**Product**
Benchtop ultrasonic microplate washer with a plate stacker beside it. It rinses the wells of assay plates and cleans its own tubes with ultrasound.

**Who and why**
- Contract test laboratories that run plates in long batches, in shifts, with many operators.
- Dried protein blocks fine tubes, and hand loading ties up staff.

**What it must do**
- Wash 96-well and 384-well plates to ANSI/SLAS 1, 2 and 4.
- Keep whatever delivers fresh buffer out of the well contents. Rinse gently enough for attached cells.
- Clean all wetted tips without taking them off. Staff must be able to open blocked passages on site.
- Work through at least 25 plates unattended. Staff prepare the next load away from the machine.
- Exchange a plate within 12 s.
- Finish 25 96-well plates, three washes of 0.3 ml a well, without a bottle change.
- Handle filled plates of 0.1 kg and stacks of 3 kg.

**Limits**
- Washer: 420 mm wide, 550 mm deep with plugs, 250 mm high.
- Stacker: 240 mm wide, 650 mm deep, 750 mm high, including everything that moves or is lifted out.
- No machine over 15 kg; one person carries it.
- 230 V, 1,250 W, including the laboratory's own vacuum pump, which the washer switches.
- Both machines fit our docking plate: 8 mm posts, 215 mm apart under the washer and 280 mm apart under the stacker.

**Environment and safety**
- Salt buffer, daily wiping, spills of 100 ml. Electrics stay dry.
- IEC 61010-1. A stop control on each machine.
- After a power cut nothing drops and no liquid runs.

**Business**
- 400 systems a year.
- Premium product: reliability comes before price.
- Made by a small laboratory-instrument maker. Its edge-finishing machine does not take large sheets, so those are finished by hand. Dedicated tooling must be kept to few parts.

---

**What the plates demand**

A 96-well plate has wells every 9 mm, a 384-well plate every 4.5 mm. A head with a tube pair for each of 384 wells needs 768 tubes, and its feed channels would have to fit a 4.5 mm pitch. I use 96 pairs and wash a 384-well plate in four quarters, shifting it 2.25 mm each way in X and Y. The price is four passes and a short second axis under the plate.

One load needs 25 × 96 × 0.3 ml × 3 = 2.2 l of buffer. The supply bottle is sold as 4 l; its straight part alone holds about 2.7 l.

**Where the tubes are cleaned**

The bath could ride beside the plate. Then a 162 mm carrier and a 126 mm trough must move at least 144 mm to bring either under the head, and sweep 432 mm, more than the 420 mm allowed. So the trough stays fixed under the head. The carrier passes 3 mm above it with a plate and leaves it free when at home. The head's own vertical axis does the dipping.

The bath is drawn from 0.8 mm 316 steel and is 9 mm deep. The aspirate tubes first draw the level to 1.5 mm below the rim. At the bottom of the stroke their tips stand 1.4 mm above the floor and the dispense tips dip about 2 mm. The 50 kHz disc is rated at 35 W. That warms 60 ml by about 0.14 K/s, from 22 to 55 °C in some four minutes, so a 55 °C switch cuts it off.

**Two blocks that part company**

In one rigid block the aspirate tips must hang lower by a well's depth, and the bath must be that much deeper to wet both sets. I split the head. The lower block lands on a post on the carrier, which stops its tips about 0.8 mm above a standard 14.35 mm plate. The upper block carries on, and only its 46 mm aspirate tubes enter.

Those tubes pass through the lower block in 2 mm holes. Its 5.2 mm channels would cut these holes, so they lie half a pitch aside, leaving 0.9 mm of wall. The dispense tubes lean 20° to reach back over the wells, which also turns the jet towards the wall. The two sets are offset 1.8 mm in Y and pass with 0.65 mm between them.

At 2 l/min each dispense tube carries 0.35 ml/s, so 0.3 ml takes 0.9 s. The 0.6 mm bore needs about 2 kPa with its velocity head; the header loses about 0.1 kPa, so the wells should fill within a few per cent.

Both blocks are milled PVC. The channels are drilled from both faces, 50 mm each way instead of 100. Silicone discs under a strip with knurled screws close the front ends; staff remove the strip to rod a channel. The tubes are 316 steel, bonded in.

The post stands 38 mm off the middle. In plain bushes 19 mm long, friction of 0.25 would jam the slide (2 × 0.25 × 38/19 = 1). Hardened pins in ball bushes avoid that.

**Carrying the plate over a wet deck**

Two parallel rods would need careful alignment and a second set of bushes among the spills. One 8 mm stainless rod guides the carriage, and three glides on the deck stop it tipping. The landing post stands over the rod's line when Y is centred.

The X belt moves about 0.8 kg. At 2 m/s² with friction that needs about 4 N; the drive is rated at 26 N. Y has 12 mm of travel on a Tr5 screw, and a spring takes up the nut's play. A sprung lever pushes the plate into one corner of its nest.

**Lifting and levelling the head**

The head weighs an estimated 1.3 kg; taken at the tubes' middle, it hangs 164 mm in front of its screw. That is 2.1 N·m, or 36 N at each end of a 58.8 mm slider; a 42 mm slider would see 50 N. A Tr8 × 2 screw at 150 N needs about 0.16 N·m from a 0.42 N·m motor and holds without current. If the drive pushes 195 N at the tubes, the arm's weakest section, beside the nut, sees 80 MPa, against a yield strength of about 275 MPa for 6061-T6. The same push puts 32 N·m on the slider, to be checked against its maker's rating. The motor's full 0.42 N·m could double both, so a current that keeps the push to 195 N must be worked out.

The head can roll 0.5° on its dowel, which is 0.4 mm at the end columns. Two set screws level it and keep that setting when it comes off. A 3 mm steel channel welded under the 2 mm deck takes the screw's thrust.

**Feeding from under the stack**

An arm that picks from the top of 25 plates travels up to 359 mm. At 80 mm/s that is 9 s down and back for one plate, and an exchange moves two. So plates leave and return from below. A lift rises 36 mm, takes the stack's weight, lets two pawls open and lowers one plate. A shuttle carries it out, and a gripper turns it 90° and sets it down.

Each cassette has its own pawls, so it can be filled at the bench and carried full. The stack's weight presses the pawls shut. Their ledges reach 1.25 mm under the plate's flange. The chute holds (537 − 175)/14.35 = 25 plates, even if they do not nest.

The lift raises 3 kg of plates and about 1.4 kg of mechanism: 43 N against 100 N rated. The shuttle needs about 2.5 N for 0.5 kg, plate included, at 5 m/s² and has 9 N. The gripper's 15 N on silicone, at friction 0.5, holds 15 N against a 1 N plate. The arm's fast two-start screw does not lock, but 5.4 N × 4 mm/2π is 3.4 mN·m at most, below the motor's 5 mN·m detent.

**Spills, mains and leads**

The washer's supplies and boards lie in a pan under the deck; the stacker's board stands inside its rear cover. A 100 ml spill over the whole deck is 0.7 mm deep; the dam round the Z motor and the cable collars are 8 mm high. The dam round the X motor's slots is only 1.5 mm high, as the carriage passes 2 mm above the deck. In the stacker the 70 mm wide table covers the 42 mm lift motor from above, and a 5 mm collar on the motor's bridge keeps what lands there from its bearing. The rear cover's vents are in its back, as in its top they would let a spill in near the board. Two drain tubes lead liquid through the pan to the bench. A steel box encloses the mains terminals above the deck, and earth wires bond rear panel, box, deck, pan and bath.

Carriage leads roll between two clips. Nuts clamp the hoses at pump, valves and head. The waste bottle stands under vacuum, so its wall is 3.5 mm; a 1.2 mm wall would keep only about 7% of the buckling strength.

**What 400 a year pays for**

Four shapes get moulds: three ABS covers and the clear polycarbonate shield. The bath needs a drawing die and the channel seals a cutting die. A folded washer cover would need its curved hood and sloping screen face welded and dressed each time. The mould asks for 3 mm walls and drafted sides. The bases are laser-cut, folded steel; the stacker's walls and cassette sides are aluminium sheet; guides and brackets are milled 6061. Deck, pan and stacker body are too long for the tumbler, so their edges are brushed by hand before folding. Motors, rails, pump, valves and screen are bought.

**Building and opening it**

The deck is built first: trough, X and Y stages, tower, then fluid parts and rear panel. The pan is plugged up while it hangs 150 mm below the deck, and its lead loops fold in as it closes. The head follows and is levelled, then cover and shield. For service the shield comes off with two thumbscrews, the cover with four screws. The stacker is built from its floor up.

**Check against the brief**

- Plates: the tube grid and axis travels suit both formats. The tubes' fit in 384 wells, gentle rinsing, even filling and ultrasonic cleaning are to be tested.
- Fresh-buffer tips: met, about 0.8 mm above a 14.35 mm plate; the tallest plates in tolerance are to be tested.
- Access to passages: met for the channels, through the front strips; the bonded tubes are cleared from their tips.
- Load: met, 25 plates in a cassette filled at the bench. A full one on the bench tips at about 13°.
- Payload: the drives carry 0.1 kg plates and a 3 kg stack. Either stack hangs 129 mm in front of the shuttle's slider and puts 3.8 N·m on it; the front one, 96 mm off the lift's middle, puts 2.8 N·m on the lift's slider. Both are to be tested.
- Exchange: not shown. At the drives' speeds carrier (2.2 s), arm (3.5 s), wrist (1.5 s), lift (3.6 s) and shuttle (1.4 s) take 12.2 s one after another, without pawls and gripping. The estimate of 9.4 s needs overlapping moves, whose timing must be worked out and then tested.
- Buffer and waste: met, about 2.7 and 2.9 l in the bottles' straight parts. With 0.7 l of first well contents the waste also comes to 2.9 l, so only the shoulder is in reserve.
- Washer size: met, 371 × 458 × 225 mm with stylus and plugs.
- Stacker size: missed while a cassette is taken out. Lifted over the covers it reaches 777 mm; drawn out sideways it stays at about 615 mm but passes the 240 mm width. In work the footprint is met, about 207 × 570 mm with a turning plate. The cassettes hold 25 plates and no spare ones, as three more would add 3 × 14.35 = 43 mm and bring the lifted height to 820 mm; the remaining 777 − 750 = 27 mm must come from a lower handle and lower covers, still to be worked out.
- Mass: 13.5 to 15 kg for the washer and 11 kg for the stacker, both estimated; to be weighed. The washer may reach the limit, so its pieces must first be added up, and deck, pan or screen stand lightened if they come to more.
- Power: met if the vacuum pump takes no more than about 0.9 kW, which is 1,250 W less 150 + 50 + 96 W for the supplies and the stacker's adapter, and their losses. The buyer must still name the pump's rating.
- Docking: the post spacings are met, 215 and 280 mm. The open gripper has only 1.5 mm to spare over a plate, so the play of both machines on their posts must be added up, and alignment is to be tested.
- Spills, salt, wiping and IEC 61010-1: to be tested. Drained liquid ends on the bench, a puddle may stand higher than the X motor's 1.5 mm dam, a spill off the deck's front runs over the stop button, and liquid may still run down the lift motor's screw. All four are to be tried with a spill, and any place that lets liquid in needs a seal, hood or higher collar; the cooling of the stacker's board is to be tested.
- Stop: met. Each machine has a latching button, wired to its controller's stop socket; the washer's is in the front of its deck, beside the shield. The key on the touchscreen alone would not do, as the head can push 195 N or more.
- Power cut: valves close, and screws, pawls and detent hold; the gripper's hold is to be tested.
- Tooling: met, six parts have their own.
- Cost: not costed.
- Reliability: no life is shown yet for shift work; wear of nuts, bushes, pawls and moving leads must be worked out and tried in an endurance run.

The motors run without encoders. A wrong height setting can drive the aspirate tips into the well floors, so the controller must limit the stroke for each plate type. This isn't in the model yet, and a wrongly chosen type would defeat it, so a way to sense the plate's height or the tips' contact is also needed before release.

**Open points**

The model that follows doesn't yet contain these changes:
- Lower handle and covers: hold up the stacker's release, and must be settled before its moulds are ordered.
- Stroke limit for each plate type, and a way to sense the plate's height or the tips' contact: hold up the washer's release.

design.py (build123d, millimetres) builds the pieces and their assembly, and ends with product, the parts list, where each made piece names the folder of its shop programs. Its other words: bodies: what moves as one, the first standing still; joins: how the copies of a body hold; joints: a tree, each at 0 in the pose drawn; stops: copies that meet at the end of a range; couples: gears, screws, belts and cables; followers: pushed along until they touch; springs: their two ends; cables: drawn only; order: each copy with the way it comes from, and how far; show: about six seconds of the product at work; beside: lies by the product; yearly: how many are made in a year; spec: the ratings, loads, sizes and flows of such a product; drives: what moves each axis; tools: tool points with their payload; tolerances: datums, sizes and fits that matter, by piece. Part 1 of 6:

FILE: design.py
"""Microplate washer with split manifold and ultrasonic trough, its plate stacker and its two bottles."""
import contextlib
import functools
import math

from build123d import *


# ---- Standards
PITCH = {2: 0.4, 2.5: 0.45, 3: 0.5, 4: 0.7, 5: 0.8, 6: 1, 8: 1.25}  # ISO metric coarse threads
TAP_DRILL = {2.5: 2.05, 3: 2.5, 4: 3.3, 5: 4.2, 8: 6.8}
CLEAR = {2: 2.4, 2.5: 2.9, 3: 3.4, 4: 4.5, 5: 5.5}
CLINCH = {3: (4.2, 6.3, 1.5), 4: (5.4, 7.9, 2), 5: (6.4, 8.7, 2)}  # self-clinching nut: hole, body, its height
DRILL_POINT, LEAD_IN = 118, 0.3
PLATE_L, PLATE_W = 127.76, 85.48  # microplate footprint, ANSI/SLAS 1
WELL_PITCH, COLUMNS, ROWS = 9, 12, 8  # wells, ANSI/SLAS 4
PLATE_PLAY = 0.3
NEST_L, NEST_W = PLATE_L + 2 * PLATE_PLAY, PLATE_W + 2 * PLATE_PLAY
NEMA = {17: (42.3, 31, 3), 11: (28, 23, 2.5)}  # NEMA flange: side, hole pitch, thread
PILOT, FLANGE_THREAD, LOCK_WASHER_T = 22, {17: 4.5, 11: 2.5}, 0.6
DOWEL_D, DOWEL_GRIP, DOWEL_PLAY, BUSH_GRIP = 4, 0.02, 0.03, 0.08
FOOT_ZONE, SHEET_ZONE = 0.03, 0.04  # the position of a tower's dowel holes, in its foot and in the sheet under it
SEAT_PLAY, RAIL_SINK, SLIDER_LIP = 0.4, 1, 3  # the Z, lift and shuttle rails lie in grooves, and their sliders between lips
RAILS = {  # miniature rail: width, height, hole pitch, counterbore; slider: height, gap, width, length, holes along and across, their depth
    9: (9, 6.5, 20, 3.5, 10, 2, 20, 28.9, 10, 15, 3),
    12: (12, 8, 25, 4.5, 13, 3, 27, 34.7, 15, 20, 3.5),
    15: (15, 10, 40, 4.5, 16, 4, 32, 42, 20, 25, 4),
    "15 long": (15, 10, 40, 4.5, 16, 4, 32, 58.8, 25, 25, 4)}
NUTS = {8: (22, 3.5, 10.2, 15, 8), 5: (19, 3, 8, 10, 7)}  # lead screw nut: flange, its thickness, barrel, length, hole radius
SCREW_PITCH, STARTS = 2, {"Y": 1, "Z": 1, "Lift": 1, "Arm": 2}  # trapezoidal lead screws
PULLEY_TEETH, PULLEY_R, BELT_W, BELT_T, BELT_PITCH = 20, 6.11, 6, 1.4, 2  # GT2
BELT_DROP = 4.2  # from the clamp's top to the belt's middle
UP, DOWN, LEFT, RIGHT, FRONT, BACK = (0, 0, 1), (0, 0, -1), (-1, 0, 0), (1, 0, 0), (0, -1, 0), (0, 1, 0)
SUB = Mode.SUBTRACT


def about(middle, size):
    return middle - size / 2, middle + size / 2


def square(x, y, dx, dy, z):
    """Four points at the corners of a level rectangle."""
    return [(u, v, z) for u in about(x, dx) for v in about(y, dy)]


def upright(x, z, dx, dz, y):
    """Four points at the corners of a rectangle that faces the front."""
    return [(u, y, v) for u in about(x, dx) for v in about(z, dz)]


def moved(spots, way, by):
    return [tuple(Vector(p) + Vector(way) * by) for p in spots]


# ---- Washer base: x = 0 in the middle, y = 0 at the front
BASE_W, BASE_D, BASE_Z, DECK_Z, DECK_T = 354, 400, 15, 70, 2
PAN_T, PAN_Z, PAN_Y, PAN_TOP = 1.5, 5, 30, 36
PAN_FLOOR = PAN_Z + PAN_T
PAN_SCREW_Y, PAN_SCREW_Z = (60, 240, 380), 27
VENT_W, VENT_H, VENT_PITCH = 4, 6, 9
FRONT_FOOT = (0, 12, BASE_Z)
DECK_STOP = (40, 0, 42)  # the stop button, in the deck's front skirt
PAN_FEET = square(0, 211, 320, 336, PAN_Z)
BOARD_L, BOARD_W, SONIC_L, SONIC_W, BOARD_T, BOARD_EDGE, STANDOFF = 150, 100, 80, 60, 1.6, 5, 8
BOARD_AT, SONIC_AT = (35, 92), (-110, 165)
SOCKETS = {  # on the controller, about its middle
    **{f"motor {n + 1}": (-54 + 24 * n, 43) for n in range(5)}, **{f"input {n + 1}": (-45 + 14 * n, -44) for n in range(6)},
    **{f"output {n + 1}": (-69, 18 - 16 * n) for n in range(4)},
    "power": (68, 31), "screen": (69, 1), "serial": (69, -15), "sonic": (69, -29), "stop": (52, -44)}
SONIC_SOCKETS = {"power": (-16, 23), "control": (33, 6), "piezo": (14, -23), "thermal": (-22, -23)}
SUPPLIES = {24: (159, 97, 80, 335), 48: (99, 82, -110, 335)}  # volts: length, width, x, y
SUPPLY_HOLES, TERMINAL_DEEP, TERMINAL_Z, TERMINAL_PITCH = {24: (117, 77), 48: (74, 62)}, 8, 20, 9.5
GROMMETS = {"axes": (5, 262), "mains": (80, 357), "vacuum": (-115, 272)}
GROMMET_D, DECK_EARTH, PAN_EARTH = 25, (30, 358), (-25, 272)
EARTH_WASHER, LUG_T, LUG_D, LUG_REACH, EARTH_NUT = 0.8, 0.8, 3.6, 13, 3.2
DRAINS, DRAIN_D, DRAIN_WALL, DRAIN_L = [(-150, 235, DECK_Z), (158, 255, DECK_Z)], 12, 1, 68  # they lead spills through the pan to the bench
DOCK_D, DOCK_SLOT, PAN_DOCK = 8.2, 12, [(140, 60), (140, 275)]  # a hole and a slot under each machine take the 8 mm posts of the plate that docks them
RIB_W, RIB_H, RIB_T, RIB_Y = 56, 22, 3, (5, BASE_D - 5)  # a channel under the deck, from its front to its rear
RIB_UNDER = DECK_Z - DECK_T - RIB_T
FLUSH_D, FLUSH_HEADS = 7.1, [(117, 32, DECK_Z), (160, 46, DECK_Z)]  # blind standoffs, whose heads show as rings in the deck
STRIP_T, FRONT_STRIP, MIDDLE_STRIP = 0.5, ((-160, 29), (6, 19)), ((-6, 173), (68, 84))
PIN_BAR, BAR_PIN = ((163, 174), (98, 136), (DECK_Z, DECK_Z + 5)), (170, 104, DECK_Z + 0.5)
PIN_BAR_SCREWS = [(167, y, PIN_BAR[2][1]) for y in (121, 132)]

# ---- Carrier
HEAD_X, LOAD_X, PLATE_Y = -70, 96, 86
X_RANGE, Y_TRAVEL = (-172, 3), 6
ROD_D, ROD_Y, ROD_Z, ROD_END, ROD_FLAT, SPACER_D = 8, 144, 79, 168, 6, 10
ROD_SCREWS = [(s * ROD_END, ROD_Y, ROD_Z + ROD_FLAT / 2) for s in (-1, 1)]
CARRIAGE_X = (-ROD_END + SPACER_D / 2 - X_RANGE[0], ROD_END - SPACER_D / 2 - X_RANGE[1])
CARRIAGE_Y, CARRIAGE_Z, LUG_L, BEAM_Y, BEAM_Z = (137, 156), (72, 87), 20, 149.5, 80
KEEPER = (148, 147, 95)
CARRIER_X, CARRIER_Y, CARRIER_Z, SEAT_Z = (12, 174), (36, 136), (88, 102), 96
TAIL_X, TAIL_Y, NOTCH_W, NEST_R, NEST_LEAD = (36, 136), 151, 78, 2.1, 1
GUIDE_X, GUIDE_Z, GUIDE_D, GUIDE_Y, GUIDE_W = 20, 95, 5, (6, 19), 13
GUIDE_END, GUIDE_CLAMPS = CARRIAGE_Y[1] - 1, about(149, 7)
FOOT_X, FOOT_Y, GLIDE_Z, GLIDE_D = 170, 76, 76, 7
FOOT_SCREWS = [(FOOT_X, y, CARRIER_Z[1]) for y in about(FOOT_Y, 13)]
POST_AT, POST_TOP = (58, 144), 117.5
LOCATOR_AT, LOCATOR_SWING, LOCATOR_BAY, LOCATOR_PLAY, PIVOT_SLEEVE = (168.5, 118), 12, (152, 92), 0.1, 6
LOCATOR_LINE = [(-3.5, -22), (-0.5, -22), (5, -12, 3), (5, 6, 3), (-7, 17, 2), (-11, 17, 1), (-11, 13.5), (-6.5, 9, 3.2), (-6.5, -6, 3)]  # about its pivot, open
LOCATOR_TAIL, LOCATOR_SLOT = ((-3.5, -0.5), (-22, -7), 82), (157, (93, 113))  # the tail reaches down through the carrier to the pin
LOCATOR_SPRING_X, LOCATOR_SPRING_AT, WINDOW_END = (150, 166), (103, 92), 145
Y_MOTOR, TONGUE_T, TONGUE_W, TONGUE_Y = (80, 197, 101), 2, 44, 148
REAR_GLIDE = (65.5, 188, BEAM_Z + TONGUE_T)  # keeps the carriage from rocking back about its rod
PUSHER_Y, PUSHER_W, PUSHER_SINK = 178, 18, 1.5
TONGUE_SCREWS = [(x, 152.5, BEAM_Z + TONGUE_T) for x in about(Y_MOTOR[0], 28)]
PUSHER_SCREWS = [(x, 144, CARRIER_Z[1] - PUSHER_SINK) for x in about(Y_MOTOR[0], 8)]
BELT_Y, BELT_SPAN = 173, 280
X_MOTOR, X_IDLER = (BELT_SPAN / 2, BELT_Y, DECK_Z - DECK_T), (-BELT_SPAN / 2, BELT_Y, DECK_Z)
CLAMP_L, CLAMP_H, CLAMP_Y, CLAMP_SCREW = 20, 7, (-11.5, 3), (12, -1.5)  # about the belt's middle line
X_SENSOR, Y_SENSOR = (104, 189, DECK_Z), (104.5, Y_MOTOR[1] - TONGUE_T, Y_MOTOR[2] + 7)  # they see the tongue and, over the screw, the Y nut's flange
SENSOR_SPACER = 8  # sets a sensor out, so that it looks past the steel of a screw or rail
CLIP_H, LOOP_X = 4.5, (8, 118)  # the leads of the carriage roll between two clips
LOOP_Y = Y_MOTOR[1] + 32 + CLIP_H
DATUM_AT, DATUM_TOP = (-169, 95), 97
DATUM_SCREWS = [(DATUM_AT[0], y, DECK_Z + 8) for y in about(DATUM_AT[1], 26)]

# ---- Trough, about the middle of the tubes
TROUGH_L, TROUGH_W, TROUGH_TOP, EAR_Z, TROUGH_LIP = 126, 96, 85, 75, 3
TROUGH_EARS = square(0, 0, 136, TROUGH_W - 10, EAR_Z) + [(x, -54, EAR_Z) for x in about(0, 30)]
BATH_L, BATH_W, BATH_R, BATH_T, BATH_Z, BATH_BEND = 108, 76, 12, 0.8, (74.5, 83.5), 2
FLANGE_L, FLANGE_W, LAND, PIEZO_D, PIEZO_T = 120, 88, 3, 50, 3
DECK_OPENING, BATH_SWITCH, BATH_SWITCH_X, BATH_EARTH_X = (86, 64), (7, 15, 3.5), 33, -32
FOAM_T, FOAM_GAP = 1.5, 1  # foam seals are squeezed by a third
BATH_SEAT_Z = (DECK_Z + FOAM_GAP, BATH_Z[1] - BATH_T - FOAM_GAP)

# ---- Head, about the middle of the tubes
BLOCK_W, BLOCK_Y, ASPIRATE_Z, DISPENSE_Z, BLOCK_T, CROWN_T = 136, (-46, 54), 165, 134, 15, 8
WELL_X = [(i - (COLUMNS - 1) / 2) * WELL_PITCH for i in range(COLUMNS)]
WELL_Y = [(i - (ROWS - 1) / 2) * WELL_PITCH for i in range(ROWS)]
LONG_D, LONG_L, SHORT_D, SHORT_L, TUBE_WALL, TUBE_SHIFT, TILT = 1.3, 46, 1, 11, 0.2, 0.9, 20
LONG_HOLE, SHORT_HOLE = LONG_D + 0.05, SHORT_D + 0.05
SHORT_SEAT, SHORT_FEED, GLUE_WELL = 3.6, 0.7, (1.6, 0.3)  # a dispense tube stands on a shoulder this far from its channel's middle
CHANNEL_D, PASSAGE_D, PORT_X = 5.2, 2, -28
HEADER, HEADER_CAP, CAP_PROUD, CAP_PLAY = (105, 7, 16), (106, 11, 10), 2, 0.05  # length, width, depth
PORT_Y, DISPENSE_SHIFT = BLOCK_Y[1] + CAP_PROUD, WELL_PITCH / 2
DISPENSE_PORT = DISPENSE_SHIFT - PORT_X
LEAN = (math.sin(math.radians(TILT)), 0, math.cos(math.radians(TILT)))
SCREW_X, STRIP_W, SCREW_SINK, HEAD_SCREW_X = 61, 10, 2, 58.5
SEAL_D, SEAL_T, SEAL_SEAT = 7.2, 3, (7.5, 2.4)  # a disc in the mouth of each channel, squeezed by a fifth
BRACKET_W, BRACKET_T, BRACKET_TOP, PIN_X, PIN_D, PIN_GUIDE, SLIDE = 154, 14, 202, 69.5, 6, 20, 15
BRACKET_Y = (BLOCK_Y[1], BLOCK_Y[1] + BRACKET_T)
BOSS_T, BALL_BUSH, PIN_HEAD = 16.5, (12, 19), 10.4
PIN_Y, SPRING_SEAT = BLOCK_Y[1] + BOSS_T / 2, DISPENSE_Z + 7
BUSH_SCREWS = square(0, PIN_Y, 2 * (PIN_X - 6.4), 10.4, ASPIRATE_Z + PIN_GUIDE)  # their heads lap the bushes' rims
PIN_SET_Z, PIN_GROOVE = (DISPENSE_Z + SPRING_SEAT) / 2, (5.2, 3.2)
MOUNT_W, MOUNT_T, MOUNT_Z = 80, 8, 194
MOUNT_SCREWS = [(x, BRACKET_Y[1] - MOUNT_T, MOUNT_Z) for x in about(0, 60)]
WING_T, LEVEL_W, LEVEL_GAP, LOCK_SINK = 10, 48, 1, 2.5  # a lip of the head bracket reaches back over the arm's wing
HEAD_PIVOT = (0, BRACKET_Y[1], 188)
LEVEL_SCREWS, PIVOT_LOCK = [(x, BRACKET_Y[1] + WING_T / 2, BRACKET_TOP) for x in about(0, 38)], (0, BRACKET_Y[1] - MOUNT_T / 2, BRACKET_TOP)
Z_RANGE, Z_SCREW_Y, Z_SIZE, Z_SLIDER, Z_WEB, Z_ARM_END, WEB_T, WEB_W, PAD_T = (-48, 2), 164, "15 long", 184, 187, 184, 12, 34, 6.6
Z_TOWER_Y = Z_ARM_END + RAILS[Z_SIZE][4]
TOWER_W, TOWER_T, TOWER_FOOT, LEDGE, SENSOR_INSET, FLAG_X = 40, 16, 36, (10, 4), 3.5, 28
Z_SENSOR = (TOWER_W / 2, Z_TOWER_Y + SENSOR_INSET, 190)
TOWER_DOWELS, DOWEL_SEAT = [(0, y, DECK_Z) for y in about(TOWER_FOOT / 2, 24)], 11
DAM_W, DAM_Y, DAM_WALL, DAM_H = 44, (Z_SCREW_Y - 22, Z_TOWER_Y + TOWER_FOOT + 3), 3, 8  # inside
X_DAM = (42, 39, 2.5, 1.5)  # inside length and width, wall, height

# ---- Cover, screen and shield
COVER_W, COVER_WALL, SKIRT_Z, COVER_Z, COVER_DRAFT, COVER_BEVEL = 361, 3, 54, 72, 1, 8
FRONT_Y, FRONT_LEAN, HOOD_Z, CROWN, REAR_TOP, REAR_Y = 157, 7, 214, (275, 225), (397, 201), 401
HOOD_X, KNEE_Z, FACET = 13, 142, 39
GROOVES, GROOVE = (-145, -75, -5), (3, 0.6)
HATCH, HATCH_DIMPLE, TOP_VENTS = ((105, 147), (321, 361)), (353, 9), (-152, 14, 23)  # dimple: y, diameter; vents: first, pitch, count
HEAD_WINDOW, CARRIER_SLOT, REAR_WINDOW, NOTCH_FLARE = (90, 206), (106, 91), (316, 152), 3
SHUT_OFF, CORNER_R, SKIRT_END = 4, COVER_WALL / 2, 394  # edges at which a mould's halves shut lean by this angle; inside corners of the covers
COVER_SCREW_Y, COVER_SCREW_Z = (200, 370), 60
SCREEN_X, SCREEN_UP, WINDOW, BEZEL, MODULE = 93.5, 64, (117, 88), 7, (140, 104, 10)
SCREEN_DEEP, STAND_T, STAND_W, STAND_UP = COVER_WALL + FOAM_GAP, 3, 140, 54
SCREEN_SCREWS = square(0, -10, 116, 60, -SCREEN_DEEP - MODULE[2] - STAND_T)
BUMPERS, BUMPER_Z = (-150, -8), 197
SHIELD_X, SHIELD_W, SHIELD_Z, SHIELD_WALL, SHIELD_TAPER = -81.5, 182, 52, 3, (0.02, 0.035)
SHIELD_LINE = [(-3, 78), (21, 205.3), (171, 208.2)]
LEFT_CHEEK = [(0, 71), (38, 78, 6), (44, 130), (52, 158, 8), (190, 166)]  # the long edges of both cheeks rise by 3 degrees
RIGHT_CHEEK = [(0, 71), (4, 72), (4.5, 122, 4), (14, 130, 4), (21, 168), (33, 189, 10), (190, 198)]
THUMB_SCREWS = [(x, -SHIELD_WALL, 60) for x in (-156, -6)]


def front_y(z):
    """Where the cover's leaning front lies at a height."""
    return FRONT_Y + (z - COVER_Z) * math.tan(math.radians(FRONT_LEAN))


SCREEN = Pos(SCREEN_X, front_y(KNEE_Z), KNEE_Z) * Rot(FACET, 0, 0) * Pos(0, SCREEN_UP, 0)
STAND_Y = (SCREEN * Pos(0, STAND_UP, -SCREEN_DEEP - MODULE[2])).position.Y
STAND_SCREWS = [(x, STAND_Y + 11, DECK_Z + STAND_T) for x in about(SCREEN_X, 110)]

# ---- Rear panel and fluid parts
PANEL_W, PANEL_Y, PANEL_T, PANEL_TOP = 330, 393, 1.5, 160
PANEL_SCREWS = [(x, 382, DECK_Z + PANEL_T) for x in (-120, 0, 130)]
HOSE_Z = 86
INLET, OUTLET, SERIAL, LEVEL_SOCKET = (95, 124), (39, 124), (-100, 130), (-140, 130)
EARTH, BOX_BOND, BONDS = (88, 86), (67, 100), (30, 97)  # earth studs: the supply's, the mains box's, and that of deck, pan and bath
BOX_X, BOX_Y, BOX_T, BOX_FOOT, BOX_LIP = (13, 121), (340, PANEL_Y), 1, 12, 7  # shuts the mains terminals off from the hoses and the vents
BOX_EARTH = (BOX_X[0], 352, 146)
BOX_SCREWS = [(x, BOX_Y[0] - 6.5, DECK_Z + BOX_T) for x in about(sum(BOX_X) / 2, 74)]
CORD_AT = (INLET[0], INLET[1] - 14.1)
FLUID = {  # x, y, turn about z, the body's length and width; 28 or more between two barbs lets a hose in
    "pump": (146, 309, 0, 36, 36), "flow": (70, 309, 0, 20, 20), "dispense": (-15, 309, 0, 54, 24),
    "vacuum": (-150, 265, 90, 24, 24), "branch": (-150, 330, -90, 16, 16), "switch": (-70, 350, 0, 18, 18)}
COIL_X = about(0, 28)  # in the valve block: the dispense valve with the outlet, and the low-flow valve
COUPLINGS = {"supply": (FLUID["pump"][0], HOSE_Z), "waste": (FLUID["vacuum"][0], HOSE_Z)}
RELAY_AT = (70, 245)
RELAY_SCREWS = [(RELAY_AT[0], y, PAN_FLOOR) for y in about(RELAY_AT[1], 47.6)]

# ---- Stacker: x = 0 in the middle, y = 0 at the front of its base
STACKER = Pos(414, 101, 0) * Rot(0, 0, -19)
BODY_W, BODY_D, BODY_Z, BODY_T = 160, 365, (8, 130), 2
BODY_WINDOW, STACKER_GROMMETS = ((-36, 50), (9, 358)), [(-56, 270), (-56, 304)]
LEAD_HOLE_D, LEAD_X, LEAD_Y = 8, 70, (10, 132)  # beside the plate's way
FLOOR_Z, FLOOR_TOP, FLOOR_SCREW_Y, FLOOR_SCREW_Z = BODY_Z[0] + BODY_T, 35, (40, 325), 25
STACKER_FEET = square(0, BODY_D / 2, 116, 315, BODY_Z[0])
FLOOR_DOCK = [(0, 40), (0, 320)]
LIFT_Y, LIFT_TRAVEL, LIFT_SLIDER, LIFT_FACE, BRIDGE_Z, BRIDGE_SPAN = 170, 36, 65, -30, 47, 56
BRIDGE_SCREWS = square(0, LIFT_Y, 28, BRIDGE_SPAN + 22, FLOOR_Z + BODY_T)
LIFT_COLLAR = (24, 30, 5)  # bore, outside, height; the nut passes through it
TABLE_X, TABLE_Y, TABLE_Z = (-26, 44), (14, 356), (105, 113)
MOTOR_SINK, MOTOR_SLIDE = 1, 2
TABLE_SCREWS, TABLE_DOWELS = [[(-18, y, TABLE_Z[1]) for y in about(LIFT_Y, pitch)] for pitch in (28, 46)]
LIFT_DOWELS = [(x, TOWER_T / 2, FLOOR_Z) for x in about(0, 30)]  # in the tower's foot
CASSETTE_Y, PICK_Y, TRAY_REACH = (74, 190), -88, 129
SHUTTLE_Y = CASSETTE_Y[0] + TRAY_REACH
SHUTTLE_RANGE = (PICK_Y - CASSETTE_Y[0], CASSETTE_Y[1] - CASSETTE_Y[0])
SHUTTLE_MOTOR, SHUTTLE_IDLER = (28, 340, TABLE_Z[0]), (28, 20, TABLE_Z[1])
SHUTTLE_STOPS = [(-10.5, SHUTTLE_Y + end + way * (RAILS[12][7] + 8.5) / 2, TABLE_Z[1]) for end, way in zip(SHUTTLE_RANGE, (-1, 1))]
TRAY_W, TRAY_PAD, TRAY_Z, TRAY_LIP, TRAY_LEAD = 104, TABLE_Z[1] - RAIL_SINK + RAILS[12][4], (132, 143), 2.5, 1.4
WING_W, WING_GAP, WING_Z, TAIL_TOP, TAIL_SINK = 132, 64, 135, 137, 3  # the wings pass beside the pawls, the tail stays under the other stack
NOSE_X, NOSE_Y, NOSE_Z, BALLS = (-16, 24), -26, 121, [(-8.5, -19), (13, -15)]
NOSE_SCREWS = [(x, -BODY_T, 108) for x in (-8, 16)]
PAWL_X, PAWL_L, PAWL_TOP, PAWL_W, PIVOT, CAM, THROW, CAM_D = (67.5, 88), 104, 182, 36, (71.5, 158), (78, 144), 1.5, 8
PAWL_TIP, HEEL_Z, PAWL_BACK, PAWL_OPEN = (62, 175), 161, 74, 12
PAWL_LEDGE, PAWL_SHOULDER = 1.25, (2, 4)  # the shoulder meets an ANSI/SLAS plate's flange, 1.27 wide, so the tip reaches under it and clears the body below
SHOULDER_X, SHOULDER_TOP = PAWL_TIP[0] + PAWL_LEDGE, PAWL_TIP[1] + PAWL_SHOULDER[1]
PAWL_LINE = [PAWL_TIP, (PAWL_TIP[0], 173.5), (PAWL_X[0], 168, 5.2), (PAWL_X[0], 155), (71, 149, 5.2), (71, 138), (75, 138), (75, 152, 5.2),
             (83, 157), (83, HEEL_Z), (PAWL_BACK, HEEL_Z, 5.2), (PAWL_BACK, SHOULDER_TOP), (SHOULDER_X + PAWL_LEDGE, SHOULDER_TOP),
             (SHOULDER_X, PAWL_TIP[1] + PAWL_SHOULDER[0]), (SHOULDER_X, PAWL_TIP[1])]
PAWL_SPRING_X, PAWL_SPRING_Z, PAWL_PIN_L = (71.5, 82.5), 168, 24
HOLDER_L, HOLDER_BACK, HOLDER_PLAY, LEG_Z, LOCK_Z = 60, 84, 0.3, 136, 176
SOCKET_FLOOR, SOCKET_FLARE = 132.5, (2, 4)
STANCE, TOE_L, OUTRIGGER_T, OUTRIGGER_Z = 100, 6, 3, (143, 154)  # a full cassette on the bench leans 13 degrees before it falls
PAWL_SCREWS = [(71.5, y, BODY_Z[1]) for y in about(0, 76)]
PLATE_SCREW, MOTOR_GRIP, CAM_MOTOR_L = (79.5, (162, 176)), 38, 26
FOOT_W, FOOT_D, FOOT_T, FUNNEL, THROAT_LEAD = 159, 96, 6, (1.4, 30), 1.2
HOLDER_SCREWS = [(HOLDER_BACK, y, PAWL_TOP + FOOT_T / 2) for y in (-22, 0, 22)]
CASSETTE_W, CASSETTE_D, CASSETTE_Z, CASSETTE_T, CASSETTE_FLANGE = 134, 92, (PAWL_TOP + FOOT_T, 537), 2, 22
SIGHT_Z, SIGHT, STRAP_Z, STRAP_H, WASHER_T = (286, 366, 445), (6, 48), 491, 20, 0.5
HANDLE_Z, HANDLE_H, HANDLE_T, HANDLE_REACH = 507, 14, 3, 60
HANDLE_SWING, HANDLE_TURNS = (-27, 207), (0, 200)  # from the front over the top; it ends on the cassette's flanges
WALL_W, WALL_T, WALL_TOP = 168, 3, 338
FRONT_WALL_Y, REAR_WALL_Y = CASSETTE_Y[0] - PAWL_L / 2 - WALL_T, CASSETTE_Y[1] + PAWL_L / 2
HOOD_W, HOOD_SPAN, HOOD_EDGE, HOOD_NOSE, EXIT = 176, (127, 346), -12, -30, (136, 160)
HOOD_RISE, BACK_RISE = 4, 7  # the lower edges of both covers lean by 3 degrees
BUMP, BUMP_Y, ARM_WINDOW = ((-61, 16), (204, 276)), -42, ((-58, 8), 216)
HOOD_BOSSES = upright(0, 258, 152, 110, FRONT_WALL_Y)
BACK_Z, BACK_Y, BACK_STEP = (121, 344), (REAR_WALL_Y + WALL_T + 50, BODY_D + 4), 190
BACK_POSTS = upright(0, 286, 158, 88, REAR_WALL_Y + WALL_T)
BACK_VENT, BACK_VENTS = (20, 8), [(x, 322) for x in about(-23, 24)]  # in the cover's back, above the board
STACKER_BOARD_Z = 257
BAR_T, BAR_Y, BAR_Z, STOP_Z, BAR_RECESS = 12, (28, 236), (133, 159), 151, (14, 8, 4)
STACKER_PORTS = {"jack": (50, 60), "serial": (-45, 60)}
ARM_X, ARM_W, ARM_RANGE, ARM_SLIDER, ARM_SCREW_Y, ARM_MOTOR_Z = -27, 22, (-60, 2), 247, -6, 290
ARM_FACE, ARM_PAD = FRONT_WALL_Y - RAILS[9][4], 5.6
ARM_STOPS = [(ARM_X - 8, FRONT_WALL_Y, ARM_SLIDER + end + way * (RAILS[9][7] + 7) / 2) for end, way in zip(ARM_RANGE, (-1, 1))]
SHELF_SCREWS = [(x, FRONT_WALL_Y - BODY_T, ARM_MOTOR_Z - 12) for x in about(ARM_X, 22)]
WRIST_Y, BOOM_Z, NUT_SHELF = -65, (198, 212), (222, 232)
GRIP_X, GRIP_Y, GRIP_Z, FORK_Z, WRIST_D = (-85, -9), (-106, WRIST_Y - ARM_W / 2), (182, 222), (194, 215), 16
WRIST_FACE, WRIST_SCREWS = BOOM_Z[1] - 4, [(ARM_X, y, BOOM_Z[1]) for y in about(WRIST_Y, 11)]
THRUST_RING, LEAD_SLOT = (16, 21, FORK_Z[1] - BOOM_Z[1]), (46, 5.2)
GRIP_MID, GRIP_RODS, GRIP_GAP, GRIP_WIDER = -92, (208, 190), 4, 2
GRIP_SCREWS = [(x, GRIP_Y[0] + 4, GRIP_Z[1]) for x in (-23, -13)]
FINGER_T, FINGER_W, FINGER_Z, FINGER_JOG = 1.5, 26, (158, 172, 183, 215), 4.5
FINGER_PAD = (20, 10, 2)
LIFT_SENSOR = (LIFT_FACE - RAILS[15][4] - SENSOR_INSET, LIFT_Y + TOWER_W / 2, 52)  # sees the lift arm
SHUTTLE_SENSOR, ARM_SENSOR = (-20, 305, TABLE_Z[1]), (ARM_X + 25, FRONT_WALL_Y, 256)  # they see the tray's spacer and the arm's pad
PLATE_SENSOR = (EXIT[0] / 2 + 12, FRONT_WALL_Y, TRAY_Z[1] + 11)  # sees each plate that the tray takes out or brings in
WALL_CLIP, ARM_CLIP = (-68, FRONT_WALL_Y, 185), (ARM_X - ARM_W / 2, ARM_SCREW_Y, sum(NUT_SHELF) / 2)
HARNESS_CLIP, HARNESS_H = (-36, REAR_WALL_Y + WALL_T, 193), 7  # holds the board's leads above and beside the way of the tray's tail

# ---- Bottles: x, y, diameter, shoulder, neck diameter, neck from and to, cap diameter, cap from and to, wall
SUPPLY = (-269, 312, 150, 178, 82, 212, 239, 89, 226, 242, 1.2)
WASTE = (-421, 335, 150, 205, 78, 240, 293, 98, 250, 308, 3.5)  # its wall bears the vacuum
WASTE_PORTS, CAP_T, CAP_VENT = [(-3, -18), (14, 16)], 3, (0, 24)


# ======== Features ========
AXES = {"X": (Plane.YZ, RIGHT), "Y": (Plane.XZ, BACK), "Z": (Plane.XY, UP)}
FEATURES = {}  # for each piece: its holes, its body before they are drilled, and its turned profile
_noted = []


def piece(build):
    """Builds a piece once, and notes its features for the machines."""
    @functools.cache
    @functools.wraps(build)
    def make(*sizes):
        _noted.append({"holes": []})
        part = build(*sizes)
        FEATURES[make] = {"blank": part, **_noted.pop()}
        return part
    return make


def across(axis, at):
    """The sketch plane across an axis; its coordinates are the other two, in the order x, y, z."""
    return AXES[axis][0].offset(-at if axis == "Y" else at)


def corners(u, v, r=0):
    return [(a, b, r) if r else (a, b) for a, b in ((u[0], v[0]), (u[1], v[0]), (u[1], v[1]), (u[0], v[1]))]


def outline(plane, points):
    """A polygon; a third number rounds that corner."""
    with BuildSketch(plane) as sketch:
        Polygon(*[p[:2] for p in points], align=None)
        for p in points:
            if len(p) > 2:
                fillet(sketch.vertices().sort_by_distance((*p[:2], 0))[0], p[2])
    return sketch.sketch


def prism(axis, points, span, mode=Mode.ADD):
    extrude(outline(across(axis, min(span)), points), amount=abs(span[1] - span[0]), dir=AXES[axis][1], mode=mode)


def block(x, y, z, r=0, axis="Z", mode=Mode.ADD):
    """A block between three pairs of coordinates, with its edges along an axis rounded."""
    spans = {"X": sorted(x), "Y": sorted(y), "Z": sorted(z)}
    span = spans.pop(axis)
    prism(axis, corners(*spans.values(), r), span, mode)


def taper(axis, start, first, end, last, mode=Mode.ADD):
    """A drafted body between two outlines."""
    loft([outline(across(axis, start), first), outline(across(axis, end), last)], ruled=True, mode=mode)


def facing(spot, way):
    """A place whose z points against the way: that of a screw or drill going in."""
    return Plane(origin=spot, z_dir=-Vector(way)).location


def rods(spots, way, d, length, mode=Mode.ADD):
    with Locations(*[facing(p, way) for p in spots]):
        Cylinder(d / 2, length, align=(Align.CENTER, Align.CENTER, Align.MAX), mode=mode)


def slots(axis, middles, length, width, turn, span, mode=SUB):
    with BuildSketch(across(axis, span[0])) as sketch:
        with Locations(*middles):
            SlotOverall(length, width, rotation=turn)
    extrude(sketch.sketch, amount=span[1] - span[0], dir=AXES[axis][1], mode=mode)


def hexagon(af, span, mode=Mode.ADD):
    with BuildSketch(across("Z", span[0])) as sketch:
        RegularPolygon(af / 2, 6, major_radius=False)
    extrude(sketch.sketch, amount=span[1] - span[0], mode=mode)


def turned(profile, mode=Mode.ADD):
    """A body of revolution about z through points (radius, z)."""
    _noted[-1].setdefault("profile", profile)
    revolve(outline(Plane.XZ, profile), Axis.Z, mode=mode)


def flutes(d, count, width, span, mode=SUB):
    """Knurls or ribs round a cylinder."""
    with Locations((0, 0, sum(span) / 2)):
        with PolarLocations(d / 2, count):
            Box(width, width, span[1] - span[0], mode=mode)


def folded(axis, path, t, span):
    """Sheet that lies to the left of a path, bent at an inside radius of one thickness."""
    ways = [(Vector(b) - Vector(a)).normalized() for a, b in zip(path, path[1:])]
    near, far = [], []
    for p, a, b in zip(path, ways[:1] + ways, ways + ways[-1:]):
        mitre = (a + b) * (t / (1 + a.dot(b)))
        turn = a.cross(b).Z
        radii = [(), ()] if abs(turn) < 1e-6 else [(2 * t,), (t,)][::1 if turn > 0 else -1]
        near.append((*p, *radii[0]))
        far.append((p[0] - mitre.Y, p[1] + mitre.X, *radii[1]))
    prism(axis, near + far[::-1], span)


def hole(kind, spots, way, d, depth, blind):
    """Holes that start at the spots and run along the way. Threads are drawn at their major diameter."""
    _noted[-1].setdefault("blank", BuildPart._get_context().part)
    core = {"tap": TAP_DRILL.get(d), "ream": round(d - (0.2 if d <= 13 else 0.5), 1)}.get(kind, d)
    drilled_to = depth + {"tap": 3 * PITCH.get(d, 0), "ream": 1}.get(kind, 0) * blind
    _noted[-1]["holes"] += [dict(kind=kind, at=tuple(p), way=tuple(way), d=d, depth=depth, core=core, drilled=drilled_to, blind=blind) for p in spots]
    mouth = [(d / 2 + LEAD_IN, 0), (d / 2, -LEAD_IN)] if kind in ("ream", "sunk") else [(d / 2, 0)]
    run_out = [(core / 2, -depth), (core / 2, -drilled_to)] if drilled_to > depth else []
    tip = drilled_to + core / 2 / math.tan(math.radians(DRILL_POINT / 2)) * (blind and kind != "flat")
    section = Face(Wire.make_polygon([(r, 0, z) for r, z in [(0, 0), *mouth, (d / 2, -depth), *run_out, (0, -tip)]]))
    tool = Solid.revolve(section, 360, Axis.Z)
    add([facing(p, way) * tool for p in spots], mode=SUB)


def drilled(spots, way, d, depth, blind=False):
    hole("drill", spots, way, d, depth, blind)


def tapped(spots, way, d, depth, blind=False):
    hole("tap", spots, way, d, depth, blind)


def reamed(spots, way, d, depth, blind=False):
    hole("ream", spots, way, d, depth, blind)


def counterbored(spots, way, d, depth):
    hole("flat", spots, way, d, depth, True)


def seats(spots, way, d, depth):
    """Milled bores with a flat floor and a lead-in."""
    rods(spots, way, d, depth, SUB)
    with Locations(*[facing(p, way) for p in spots]):
        Cone(d / 2, d / 2 + LEAD_IN, LEAD_IN, align=(Align.CENTER, Align.CENTER, Align.MAX), mode=SUB)


def clinch_holes(nuts, thick):
    for d, spots, way in nuts:
        drilled(spots, way, CLINCH[d][0], thick)


def level(spots, z):
    return [(*p[:2], z) for p in spots]


def placed(place, spots):
    return [tuple((place * Pos(p)).position) for p in spots]


# ======== Hole patterns that two pieces share ========
HEAD = Pos(HEAD_X, PLATE_Y, 0)
Z_MOTOR = (HEAD_X, PLATE_Y + Z_SCREW_Y, RIB_UNDER)
X_CLAMP = Pos(Y_MOTOR[0], BELT_Y, BEAM_Z) * Rot(0, 0, 180)
SHUTTLE_CLAMP = Pos(SHUTTLE_MOTOR[0], SHUTTLE_Y, TRAY_PAD) * Rot(0, 0, -90)
CLAMP_HOLES = [(x, CLAMP_SCREW[1], 0) for x in about(0, CLAMP_SCREW[0])]
CLAMP_SETS = [(x, CLAMP_Y[0], -BELT_DROP + 0.5) for x in about(0, 11)]
Z_TOWER, LIFT_TOWER = HEAD * Pos(0, Z_TOWER_Y, 0), Pos(LIFT_FACE - RAILS[15][4], LIFT_Y, 0) * Rot(0, 0, 90)
Z_STOPS = tuple(Z_SLIDER + end + way * RAILS[Z_SIZE][7] / 2 for end, way in zip(Z_RANGE, (-1, 1)))
LIFT_STOPS = (LIFT_SLIDER - RAILS[15][7] / 2, LIFT_SLIDER + LIFT_TRAVEL + RAILS[15][7] / 2)
Z_RAIL, LIFT_RAIL = about(sum(Z_STOPS) / 2, 110), about(sum(LIFT_STOPS) / 2, 80)
SHUTTLE_RAIL = (SHUTTLE_STOPS[0][1] + 4.5, SHUTTLE_STOPS[1][1] - 4.5)
ARM_RAIL = (ARM_STOPS[0][2] + 4, ARM_STOPS[1][2] - 4)
PAWL_PLACES = [Pos(0, y, 0) * Rot(0, 0, turn) for y in CASSETTE_Y for turn in (0, 180)]
BAR_SCREWS = [(PAWL_X[1] + BAR_T, y, CAM[1]) for y in (CASSETTE_Y[0] - MOTOR_GRIP, CASSETTE_Y[1] + MOTOR_GRIP)]
LEAD_HOLES = [(x, y, BODY_Z[1]) for x in (-LEAD_X, LEAD_X) for y in LEAD_Y]
STOP_AT = (PAWL_X[1] + BAR_T, sum(CASSETTE_Y) / 2, STOP_Z)


def flange_holes(size, at):
    return square(*at[:2], NEMA[size][1], NEMA[size][1], at[2])


def rail_holes(size, span):
    """Where a rail's screws lie along it. A long slider uncovers them all only if they start at one end."""
    pitch = RAILS[size][2]
    count = int((span[1] - span[0] - 8) // pitch) + 1
    last = span[1] - 6 if size == "15 long" else (sum(span) + (count - 1) * pitch) / 2
    return [last - (count - 1 - i) * pitch for i in range(count)]


def guide_seat(middle, width):
    """The two walls beside a rail or slider. It is pushed against the first as it is screwed down; all the play lies at the second."""
    datum, far = about(middle, width)
    return datum, far + SEAT_PLAY


def tower_holes(foot, z):
    return square(0, foot / 2, 24, foot - 16, z) if foot > TOWER_T else [(x, foot / 2, z) for x in about(0, 15)]


def board_holes(middle, length, width, z):
    return square(*middle, length - 2 * BOARD_EDGE, width - 2 * BOARD_EDGE, z)


def supply_holes(volts, z):
    return square(*SUPPLIES[volts][2:], *SUPPLY_HOLES[volts], z)


def supply_place(volts):
    """Its terminals face the middle of the pan."""
    x, y = SUPPLIES[volts][2:]
    return Pos(x, y, PAN_FLOOR) * Rot(0, 0, 180 * (x > 0))


def fluid_place(name):
    x, y, turn = FLUID[name][:3]
    return Pos(x, y, DECK_Z) * Rot(0, 0, turn)


def fluid_feet(name):
    """The screw holes in a fluid part's foot."""
    reach = FLUID[name][4] / 2 + 4
    return {"pump": [(-reach, 4 - reach, 0), (reach, reach - 4, 0)], "branch": [(0, -reach, 0)]}.get(name, [(0, -reach, 0), (0, reach, 0)])


def fluid_holes(name, z):
    return level(placed(fluid_place(name), fluid_feet(name)), z)


def pair(middle, pitch, y):
    """Two screws beside a panel fitting."""
    return [(x, y, middle[1]) for x in about(middle[0], pitch)]


def dock_sockets(spots, span):
    """One post fixes the place, the other the direction."""
    rods([(*spots[0], span[0])], UP, DOCK_D, span[1] - span[0], SUB)
    slots("Z", spots[1:], DOCK_SLOT, DOCK_D, 90, span)


def side_screws(half, along, z):
    """The screws in the left and the right wall of a box, with the way they go in."""
    return [([(side * half, y, z) for y in along], (-side, 0, 0)) for side in (-1, 1)]


DECK_NUTS = [  # clinch nuts: thread, the spots on the face that the screws enter, their way
    *[(4, *side) for side in side_screws(BASE_W / 2, COVER_SCREW_Y, COVER_SCREW_Z)], (4, moved(THUMB_SCREWS, BACK, SHIELD_WALL), BACK),
    (4, level([*ROD_SCREWS, X_IDLER, *PANEL_SCREWS, *BOX_SCREWS, *STAND_SCREWS], DECK_Z), DOWN),
    (3, level([*placed(HEAD, TROUGH_EARS), *DATUM_SCREWS, *PIN_BAR_SCREWS, X_SENSOR, *[p for name in FLUID for p in fluid_holes(name, DECK_Z)]], DECK_Z), DOWN)]
PAN_NUTS = [(4, RELAY_SCREWS, DOWN), *[(3, *side) for side in side_screws(BASE_W / 2 - DECK_T, PAN_SCREW_Y, PAN_SCREW_Z)]]
TONGUE_NUTS, PUSHER_NUTS = [(3, [Y_SENSOR], BACK), (5, [REAR_GLIDE], DOWN)], [(3, level(PUSHER_SCREWS, CARRIER_Z[0]), DOWN)]
FLOOR_NUTS = [(4, level(BRIDGE_SCREWS, FLOOR_Z), DOWN), *[(3, *side) for side in side_screws(BODY_W / 2 - BODY_T, FLOOR_SCREW_Y, FLOOR_SCREW_Z)]]
BODY_NUTS, NOSE_NUTS = [(3, moved(NOSE_SCREWS, BACK, BODY_T), BACK)], [(4, level(BALLS, NOSE_Z), DOWN)]
WALL_NUTS = [(3, [(ARM_X, FRONT_WALL_Y, z) for z in rail_holes(9, ARM_RAIL)] + moved(SHELF_SCREWS, BACK, BODY_T) + [ARM_SENSOR], BACK), (4, ARM_STOPS, BACK)]


# ======== Washer: base ========
def box_lid(width, depth, span, t):
    """A top with four skirts; front and back skirts close the corners."""
    half, (low, top) = width / 2, span
    folded("X", [(depth, low), (depth, top), (0, top), (0, low)], t, about(0, width - 4 * t))
    folded("Y", [(half, low), (half, top), (-half, top), (-half, low)], t, (2 * t + 0.5, depth - 2 * t - 0.5))
    for y in ((0, t), (depth - t, depth)):
        block((-half, half), y, (low, top - 2 * t - 1))
    for x in ((-half, t - half), (half - t, half)):
        block(x, (t + 0.5, depth - t - 0.5), (low, top - 2 * t - 1))


@piece
def make_deck():
    top = (DECK_Z - DECK_T, DECK_Z)
    with BuildPart() as deck:
        box_lid(BASE_W, BASE_D, (BASE_Z, DECK_Z), DECK_T)
        # the X motor slides in its slots to tighten the belt
        slots("Z", [X_MOTOR[:2]], PILOT + 3.4, PILOT + 0.4, 0, top)
        slots("Z", [p[:2] for p in flange_holes(17, X_MOTOR)], CLEAR[3] + 3, CLEAR[3], 0, top)
        rods(level([Z_MOTOR], DECK_Z), DOWN, PILOT + 0.3, DECK_T, SUB)
        rods(level(flange_holes(17, Z_MOTOR), DECK_Z), DOWN, CLEAR[3], DECK_T, SUB)
        rods(placed(Z_TOWER, tower_holes(TOWER_FOOT, DECK_Z)), DOWN, CLEAR[5], DECK_T, SUB)
        rods(level(GROMMETS.values(), DECK_Z), DOWN, GROMMET_D, DECK_T, SUB)
        rods([(*DECK_EARTH, DECK_Z)], DOWN, CLEAR[4], DECK_T, SUB)
        rods(DRAINS, DOWN, DRAIN_D + 0.2, DECK_T, SUB)
        rods([DECK_STOP], BACK, 7.1, DECK_T, SUB)
        slots("Z", [(HEAD_X, PLATE_Y)], *DECK_OPENING, 0, top)
        for spots, way in side_screws(BASE_W / 2, PAN_SCREW_Y, PAN_SCREW_Z):
            rods(spots, way, CLEAR[3], DECK_T, SUB)
        clinch_holes(DECK_NUTS, DECK_T)
        drilled(FLUSH_HEADS, DOWN, FLUSH_D, DECK_T)
        reamed(placed(Z_TOWER, TOWER_DOWELS), DOWN, DOWEL_D + DOWEL_PLAY, DECK_T)
    return deck.part


@piece
def make_deck_rib():  # spot-welded under the deck; it takes the Z screw's thrust and the head's weight
    (left, right), top = about(HEAD_X, RIB_W), RIB_UNDER + RIB_T
    with BuildPart() as rib:
        folded("Y", [(right, top - RIB_H), (right, top), (left, top), (left, top - RIB_H)], RIB_T, RIB_Y)
        rods([Z_MOTOR], UP, PILOT + 0.3, RIB_T, SUB)
        rods([(HEAD_X, PLATE_Y, top)], DOWN, 14, RIB_T, SUB)  # passes the piezo disc's plug
        rods(level(placed(Z_TOWER, TOWER_DOWELS), top), DOWN, DOWEL_D + 1, RIB_T, SUB)
        drilled(level(flange_holes(17, Z_MOTOR), top), DOWN, CLEAR[3], RIB_T)
        drilled(placed(Z_TOWER, tower_holes(TOWER_FOOT, top)), DOWN, CLEAR[5], RIB_T)
        drilled([(x, y, top) for _, spots, way in DECK_NUTS for x, y, _ in spots if way == DOWN and left < x < right], DOWN, 9, RIB_T)  # room for the deck's clinch nuts
    return rib.part


@piece
def make_pan():
    half, rear = BASE_W / 2 - DECK_T, BASE_D - DECK_T - 0.5
    with BuildPart() as pan:
        folded("X", [(DECK_T + 0.5, BASE_Z), (PAN_Y, BASE_Z), (PAN_Y, PAN_Z), (rear, PAN_Z), (rear, PAN_TOP)], PAN_T, about(0, 2 * half - 4 * PAN_T))
        folded("Y", [(-half, PAN_TOP), (-half, PAN_Z), (half, PAN_Z), (half, PAN_TOP)], PAN_T, (PAN_Y + 2 * PAN_T + 1, rear - 2 * PAN_T - 1))
        with Locations(*[(side * (22 + i * VENT_PITCH), PAN_Y + 2, PAN_Z) for side in (-1, 1) for i in range(14)]):
            Box(VENT_W, 20, 2 * VENT_H, mode=SUB)
        rods([FRONT_FOOT, (*PAN_EARTH, PAN_Z)], UP, CLEAR[4], PAN_T, SUB)
        rods([p for volts in SUPPLIES for p in supply_holes(volts, PAN_Z)], UP, CLEAR[3], PAN_T, SUB)
        rods(level(DRAINS, PAN_Z), UP, DRAIN_D + 2, PAN_T, SUB)
        dock_sockets(PAN_DOCK, (PAN_Z, PAN_FLOOR))
        drilled(board_holes(BOARD_AT, BOARD_L, BOARD_W, PAN_FLOOR) + board_holes(SONIC_AT, SONIC_L, SONIC_W, PAN_FLOOR), DOWN, 4.2, PAN_T)
        clinch_holes(PAN_NUTS, PAN_T)
    return pan.part


@piece
def make_rear_panel():
    wall = (PANEL_Y - PANEL_T, PANEL_Y)
    with BuildPart() as panel:
        folded("X", [(PANEL_Y - 18, DECK_Z), (PANEL_Y, DECK_Z), (PANEL_Y, PANEL_TOP)], PANEL_T, about(0, PANEL_W))
        for (x, z), width, height in ((INLET, 27.5, 47.5), (OUTLET, 32.5, 24.5), (SERIAL, 19.5, 11)):  # IEC 60320 C14 and F, D-sub 9
            block(about(x, width), wall, about(z, height), 1, "Y", SUB)
        for (x, z), d in ((COUPLINGS["supply"], 12.3), (COUPLINGS["waste"], 12.3), (LEVEL_SOCKET, 10.2), *[(stud, CLEAR[4]) for stud in (EARTH, BOX_BOND, BONDS)]):
            rods([(x, PANEL_Y, z)], FRONT, d, PANEL_T, SUB)
        rods(PANEL_SCREWS, DOWN, CLEAR[4], PANEL_T, SUB)
        drilled(pair(INLET, 40, PANEL_Y) + pair(OUTLET, 40, PANEL_Y) + pair(SERIAL, 25, PANEL_Y), FRONT, 3.2, PANEL_T)
    return panel.part

@piece
def make_mains_box():  # its lid laps the rear panel, and ends in a lip that keeps drips off the inlet and the outlet
    (left, right), (front, rear), top, low = BOX_X, BOX_Y, PANEL_TOP + BOX_T, DECK_Z + PANEL_T + 0.5
    with BuildPart() as box:
        folded("X", [(rear, top + BOX_LIP), (rear, top), (front, top), (front, DECK_Z + BOX_T), (front - BOX_FOOT, DECK_Z + BOX_T)], BOX_T, (left + 2 * BOX_T, right - 2 * BOX_T))
        folded("Y", [(right, low), (right, top), (left, top), (left, low)], BOX_T, (front + 2 * BOX_T + 0.5, PANEL_Y - PANEL_T - 1))
        block(BOX_X, (front, front + BOX_T), (low + 1, top - 2 * BOX_T - 1))
        for x in ((left, left + BOX_T), (right - BOX_T, right)):
            block(x, (front + BOX_T + 0.5, front + 10), (low, top - 2 * BOX_T - 1))
        rods(BOX_SCREWS, DOWN, CLEAR[4], BOX_T, SUB)
        rods([BOX_EARTH], RIGHT, CLEAR[4], BOX_T, SUB)
    return box.part


@piece
def make_z_dam():  # bedded in silicone, it keeps spills from the Z motor's bearing and the tower's holes
    with BuildPart() as dam:
        for out, mode in ((DAM_WALL, Mode.ADD), (0, SUB)):
            block(about(0, DAM_W + 2 * out), (DAM_Y[0] - out, DAM_Y[1] + out), (DECK_Z, DECK_Z + DAM_H), 5.2 + out, mode=mode)
    return dam.part


@piece
def make_x_dam():  # bedded in silicone round the X motor's slots; the belt and the carriage pass over it
    length, width, wall, high = X_DAM
    with BuildPart() as dam:
        for out, mode in ((wall, Mode.ADD), (0, SUB)):
            block(about(0, length + 2 * out), about(0, width + 2 * out), (0, high), 3 + out, mode=mode)
    return dam.part


@piece
def make_drain_tube():  # bonded flush into the deck
    with BuildPart() as tube:
        rods([(0, 0, 0)], DOWN, DRAIN_D, DRAIN_L)
        rods([(0, 0, 0)], DOWN, DRAIN_D - 2 * DRAIN_WALL, DRAIN_L, SUB)
    return tube.part


@piece
def make_screen_stand():
    top, low = [p[1:] for p in placed(SCREEN, [(0, s, -SCREEN_DEEP - MODULE[2]) for s in (STAND_UP, -48)])]
    with BuildPart() as stand:
        folded("X", [(STAND_Y + 20, DECK_Z + STAND_T), (STAND_Y, DECK_Z + STAND_T), top, low], STAND_T, about(SCREEN_X, STAND_W))
        block(about(SCREEN_X, 60), about(STAND_Y, 8), (110, 172), 8, "Y", SUB)
        slots("Y", [(SCREEN_X + x, 151) for x, _, _ in SCREEN_SCREWS[::2]], 24, 8, 90, about(STAND_Y, 8))  # a driver passes to the upper screws
        extrude(outline(Plane(SCREEN).offset(-SCREEN_DEEP - MODULE[2]), corners(about(0, 80), (-28, 28), 8)), amount=-STAND_T, mode=SUB)
        rods(placed(SCREEN, SCREEN_SCREWS), tuple(Plane(SCREEN).z_dir), CLEAR[3], STAND_T, SUB)
        drilled(STAND_SCREWS, DOWN, CLEAR[4], STAND_T)
    return stand.part


@piece
def make_screen_gasket():
    with BuildPart() as gasket:
        block(about(0, MODULE[0] - 4), about(0, MODULE[1]), (0, FOAM_T), 3)
        block(about(0, WINDOW[0] + 5), about(0, WINDOW[1] + 5), (0, FOAM_T), 2, mode=SUB)
    return gasket.part


def running_strip(x, y):
    with BuildPart() as strip:
        block(about(0, x[1] - x[0]), about(0, y[1] - y[0]), (0, STRIP_T), 3)
    return strip.part


@piece
def make_front_strip():
    return running_strip(*FRONT_STRIP)


@piece
def make_middle_strip():
    return running_strip(*MIDDLE_STRIP)


@piece
def make_datum_post():
    with BuildPart() as post:
        shoulder, foot = DATUM_TOP - DECK_Z - 10, DATUM_SCREWS[0][2] - DECK_Z
        block(about(0, 10), about(0, 34), (0, foot), 3)
        block(about(0, 10), about(0, 16), (0, shoulder), 3)
        block(about(0, 5), about(0, 5), (0, DATUM_TOP - DECK_Z))
        drilled([(0, p[1] - DATUM_AT[1], foot) for p in DATUM_SCREWS], DOWN, CLEAR[3], foot)
    return post.part


@piece
def make_pin_bar():  # its pin opens the plate locator while the carrier is at home
    top, high = PIN_BAR[2][1], PIN_BAR[2][1] - DECK_Z
    with BuildPart() as bar:
        block(*PIN_BAR, 1)
        reamed(level([BAR_PIN], top), DOWN, DOWEL_D - DOWEL_GRIP, high)
        drilled(PIN_BAR_SCREWS, DOWN, CLEAR[3], high)
    return bar.part


# ======== Washer: trough ========
@piece
def make_trough_frame():  # the bath's flange is bedded in silicone under its lip; the aspirate tubes hold the level 1.5 under that flange, so only steel is wet
    with BuildPart() as frame:
        block(about(0, TROUGH_L), about(0, TROUGH_W), (DECK_Z, TROUGH_TOP), 4)
        side, end, ear, tab = TROUGH_L / 2, TROUGH_W / 2, TROUGH_EARS[3][0] + 5, TROUGH_EARS[4][1] - 5
        half = [(22, tab, 4.5), (22, -end, 3.2), (ear, -end, 4.5), (ear, 10 - end, 4.5), (side, 10 - end, 3.2), (side, end - 10, 3.2), (ear, end - 10, 4.5), (ear, end, 4.5)]
        prism("Z", half + [(-x, y, r) for x, y, r in half[::-1]], (DECK_Z, EAR_Z))
        block(about(0, BATH_L + 2 * TROUGH_LIP), about(0, BATH_W + 2 * TROUGH_LIP), (DECK_Z, TROUGH_TOP), BATH_R + TROUGH_LIP, mode=SUB)
        block(about(0, FLANGE_L + 0.6), about(0, FLANGE_W + 0.6), (DECK_Z, BATH_Z[1]), 8.3, mode=SUB)
        drilled(TROUGH_EARS, DOWN, CLEAR[3], EAR_Z - DECK_Z)
    return frame.part
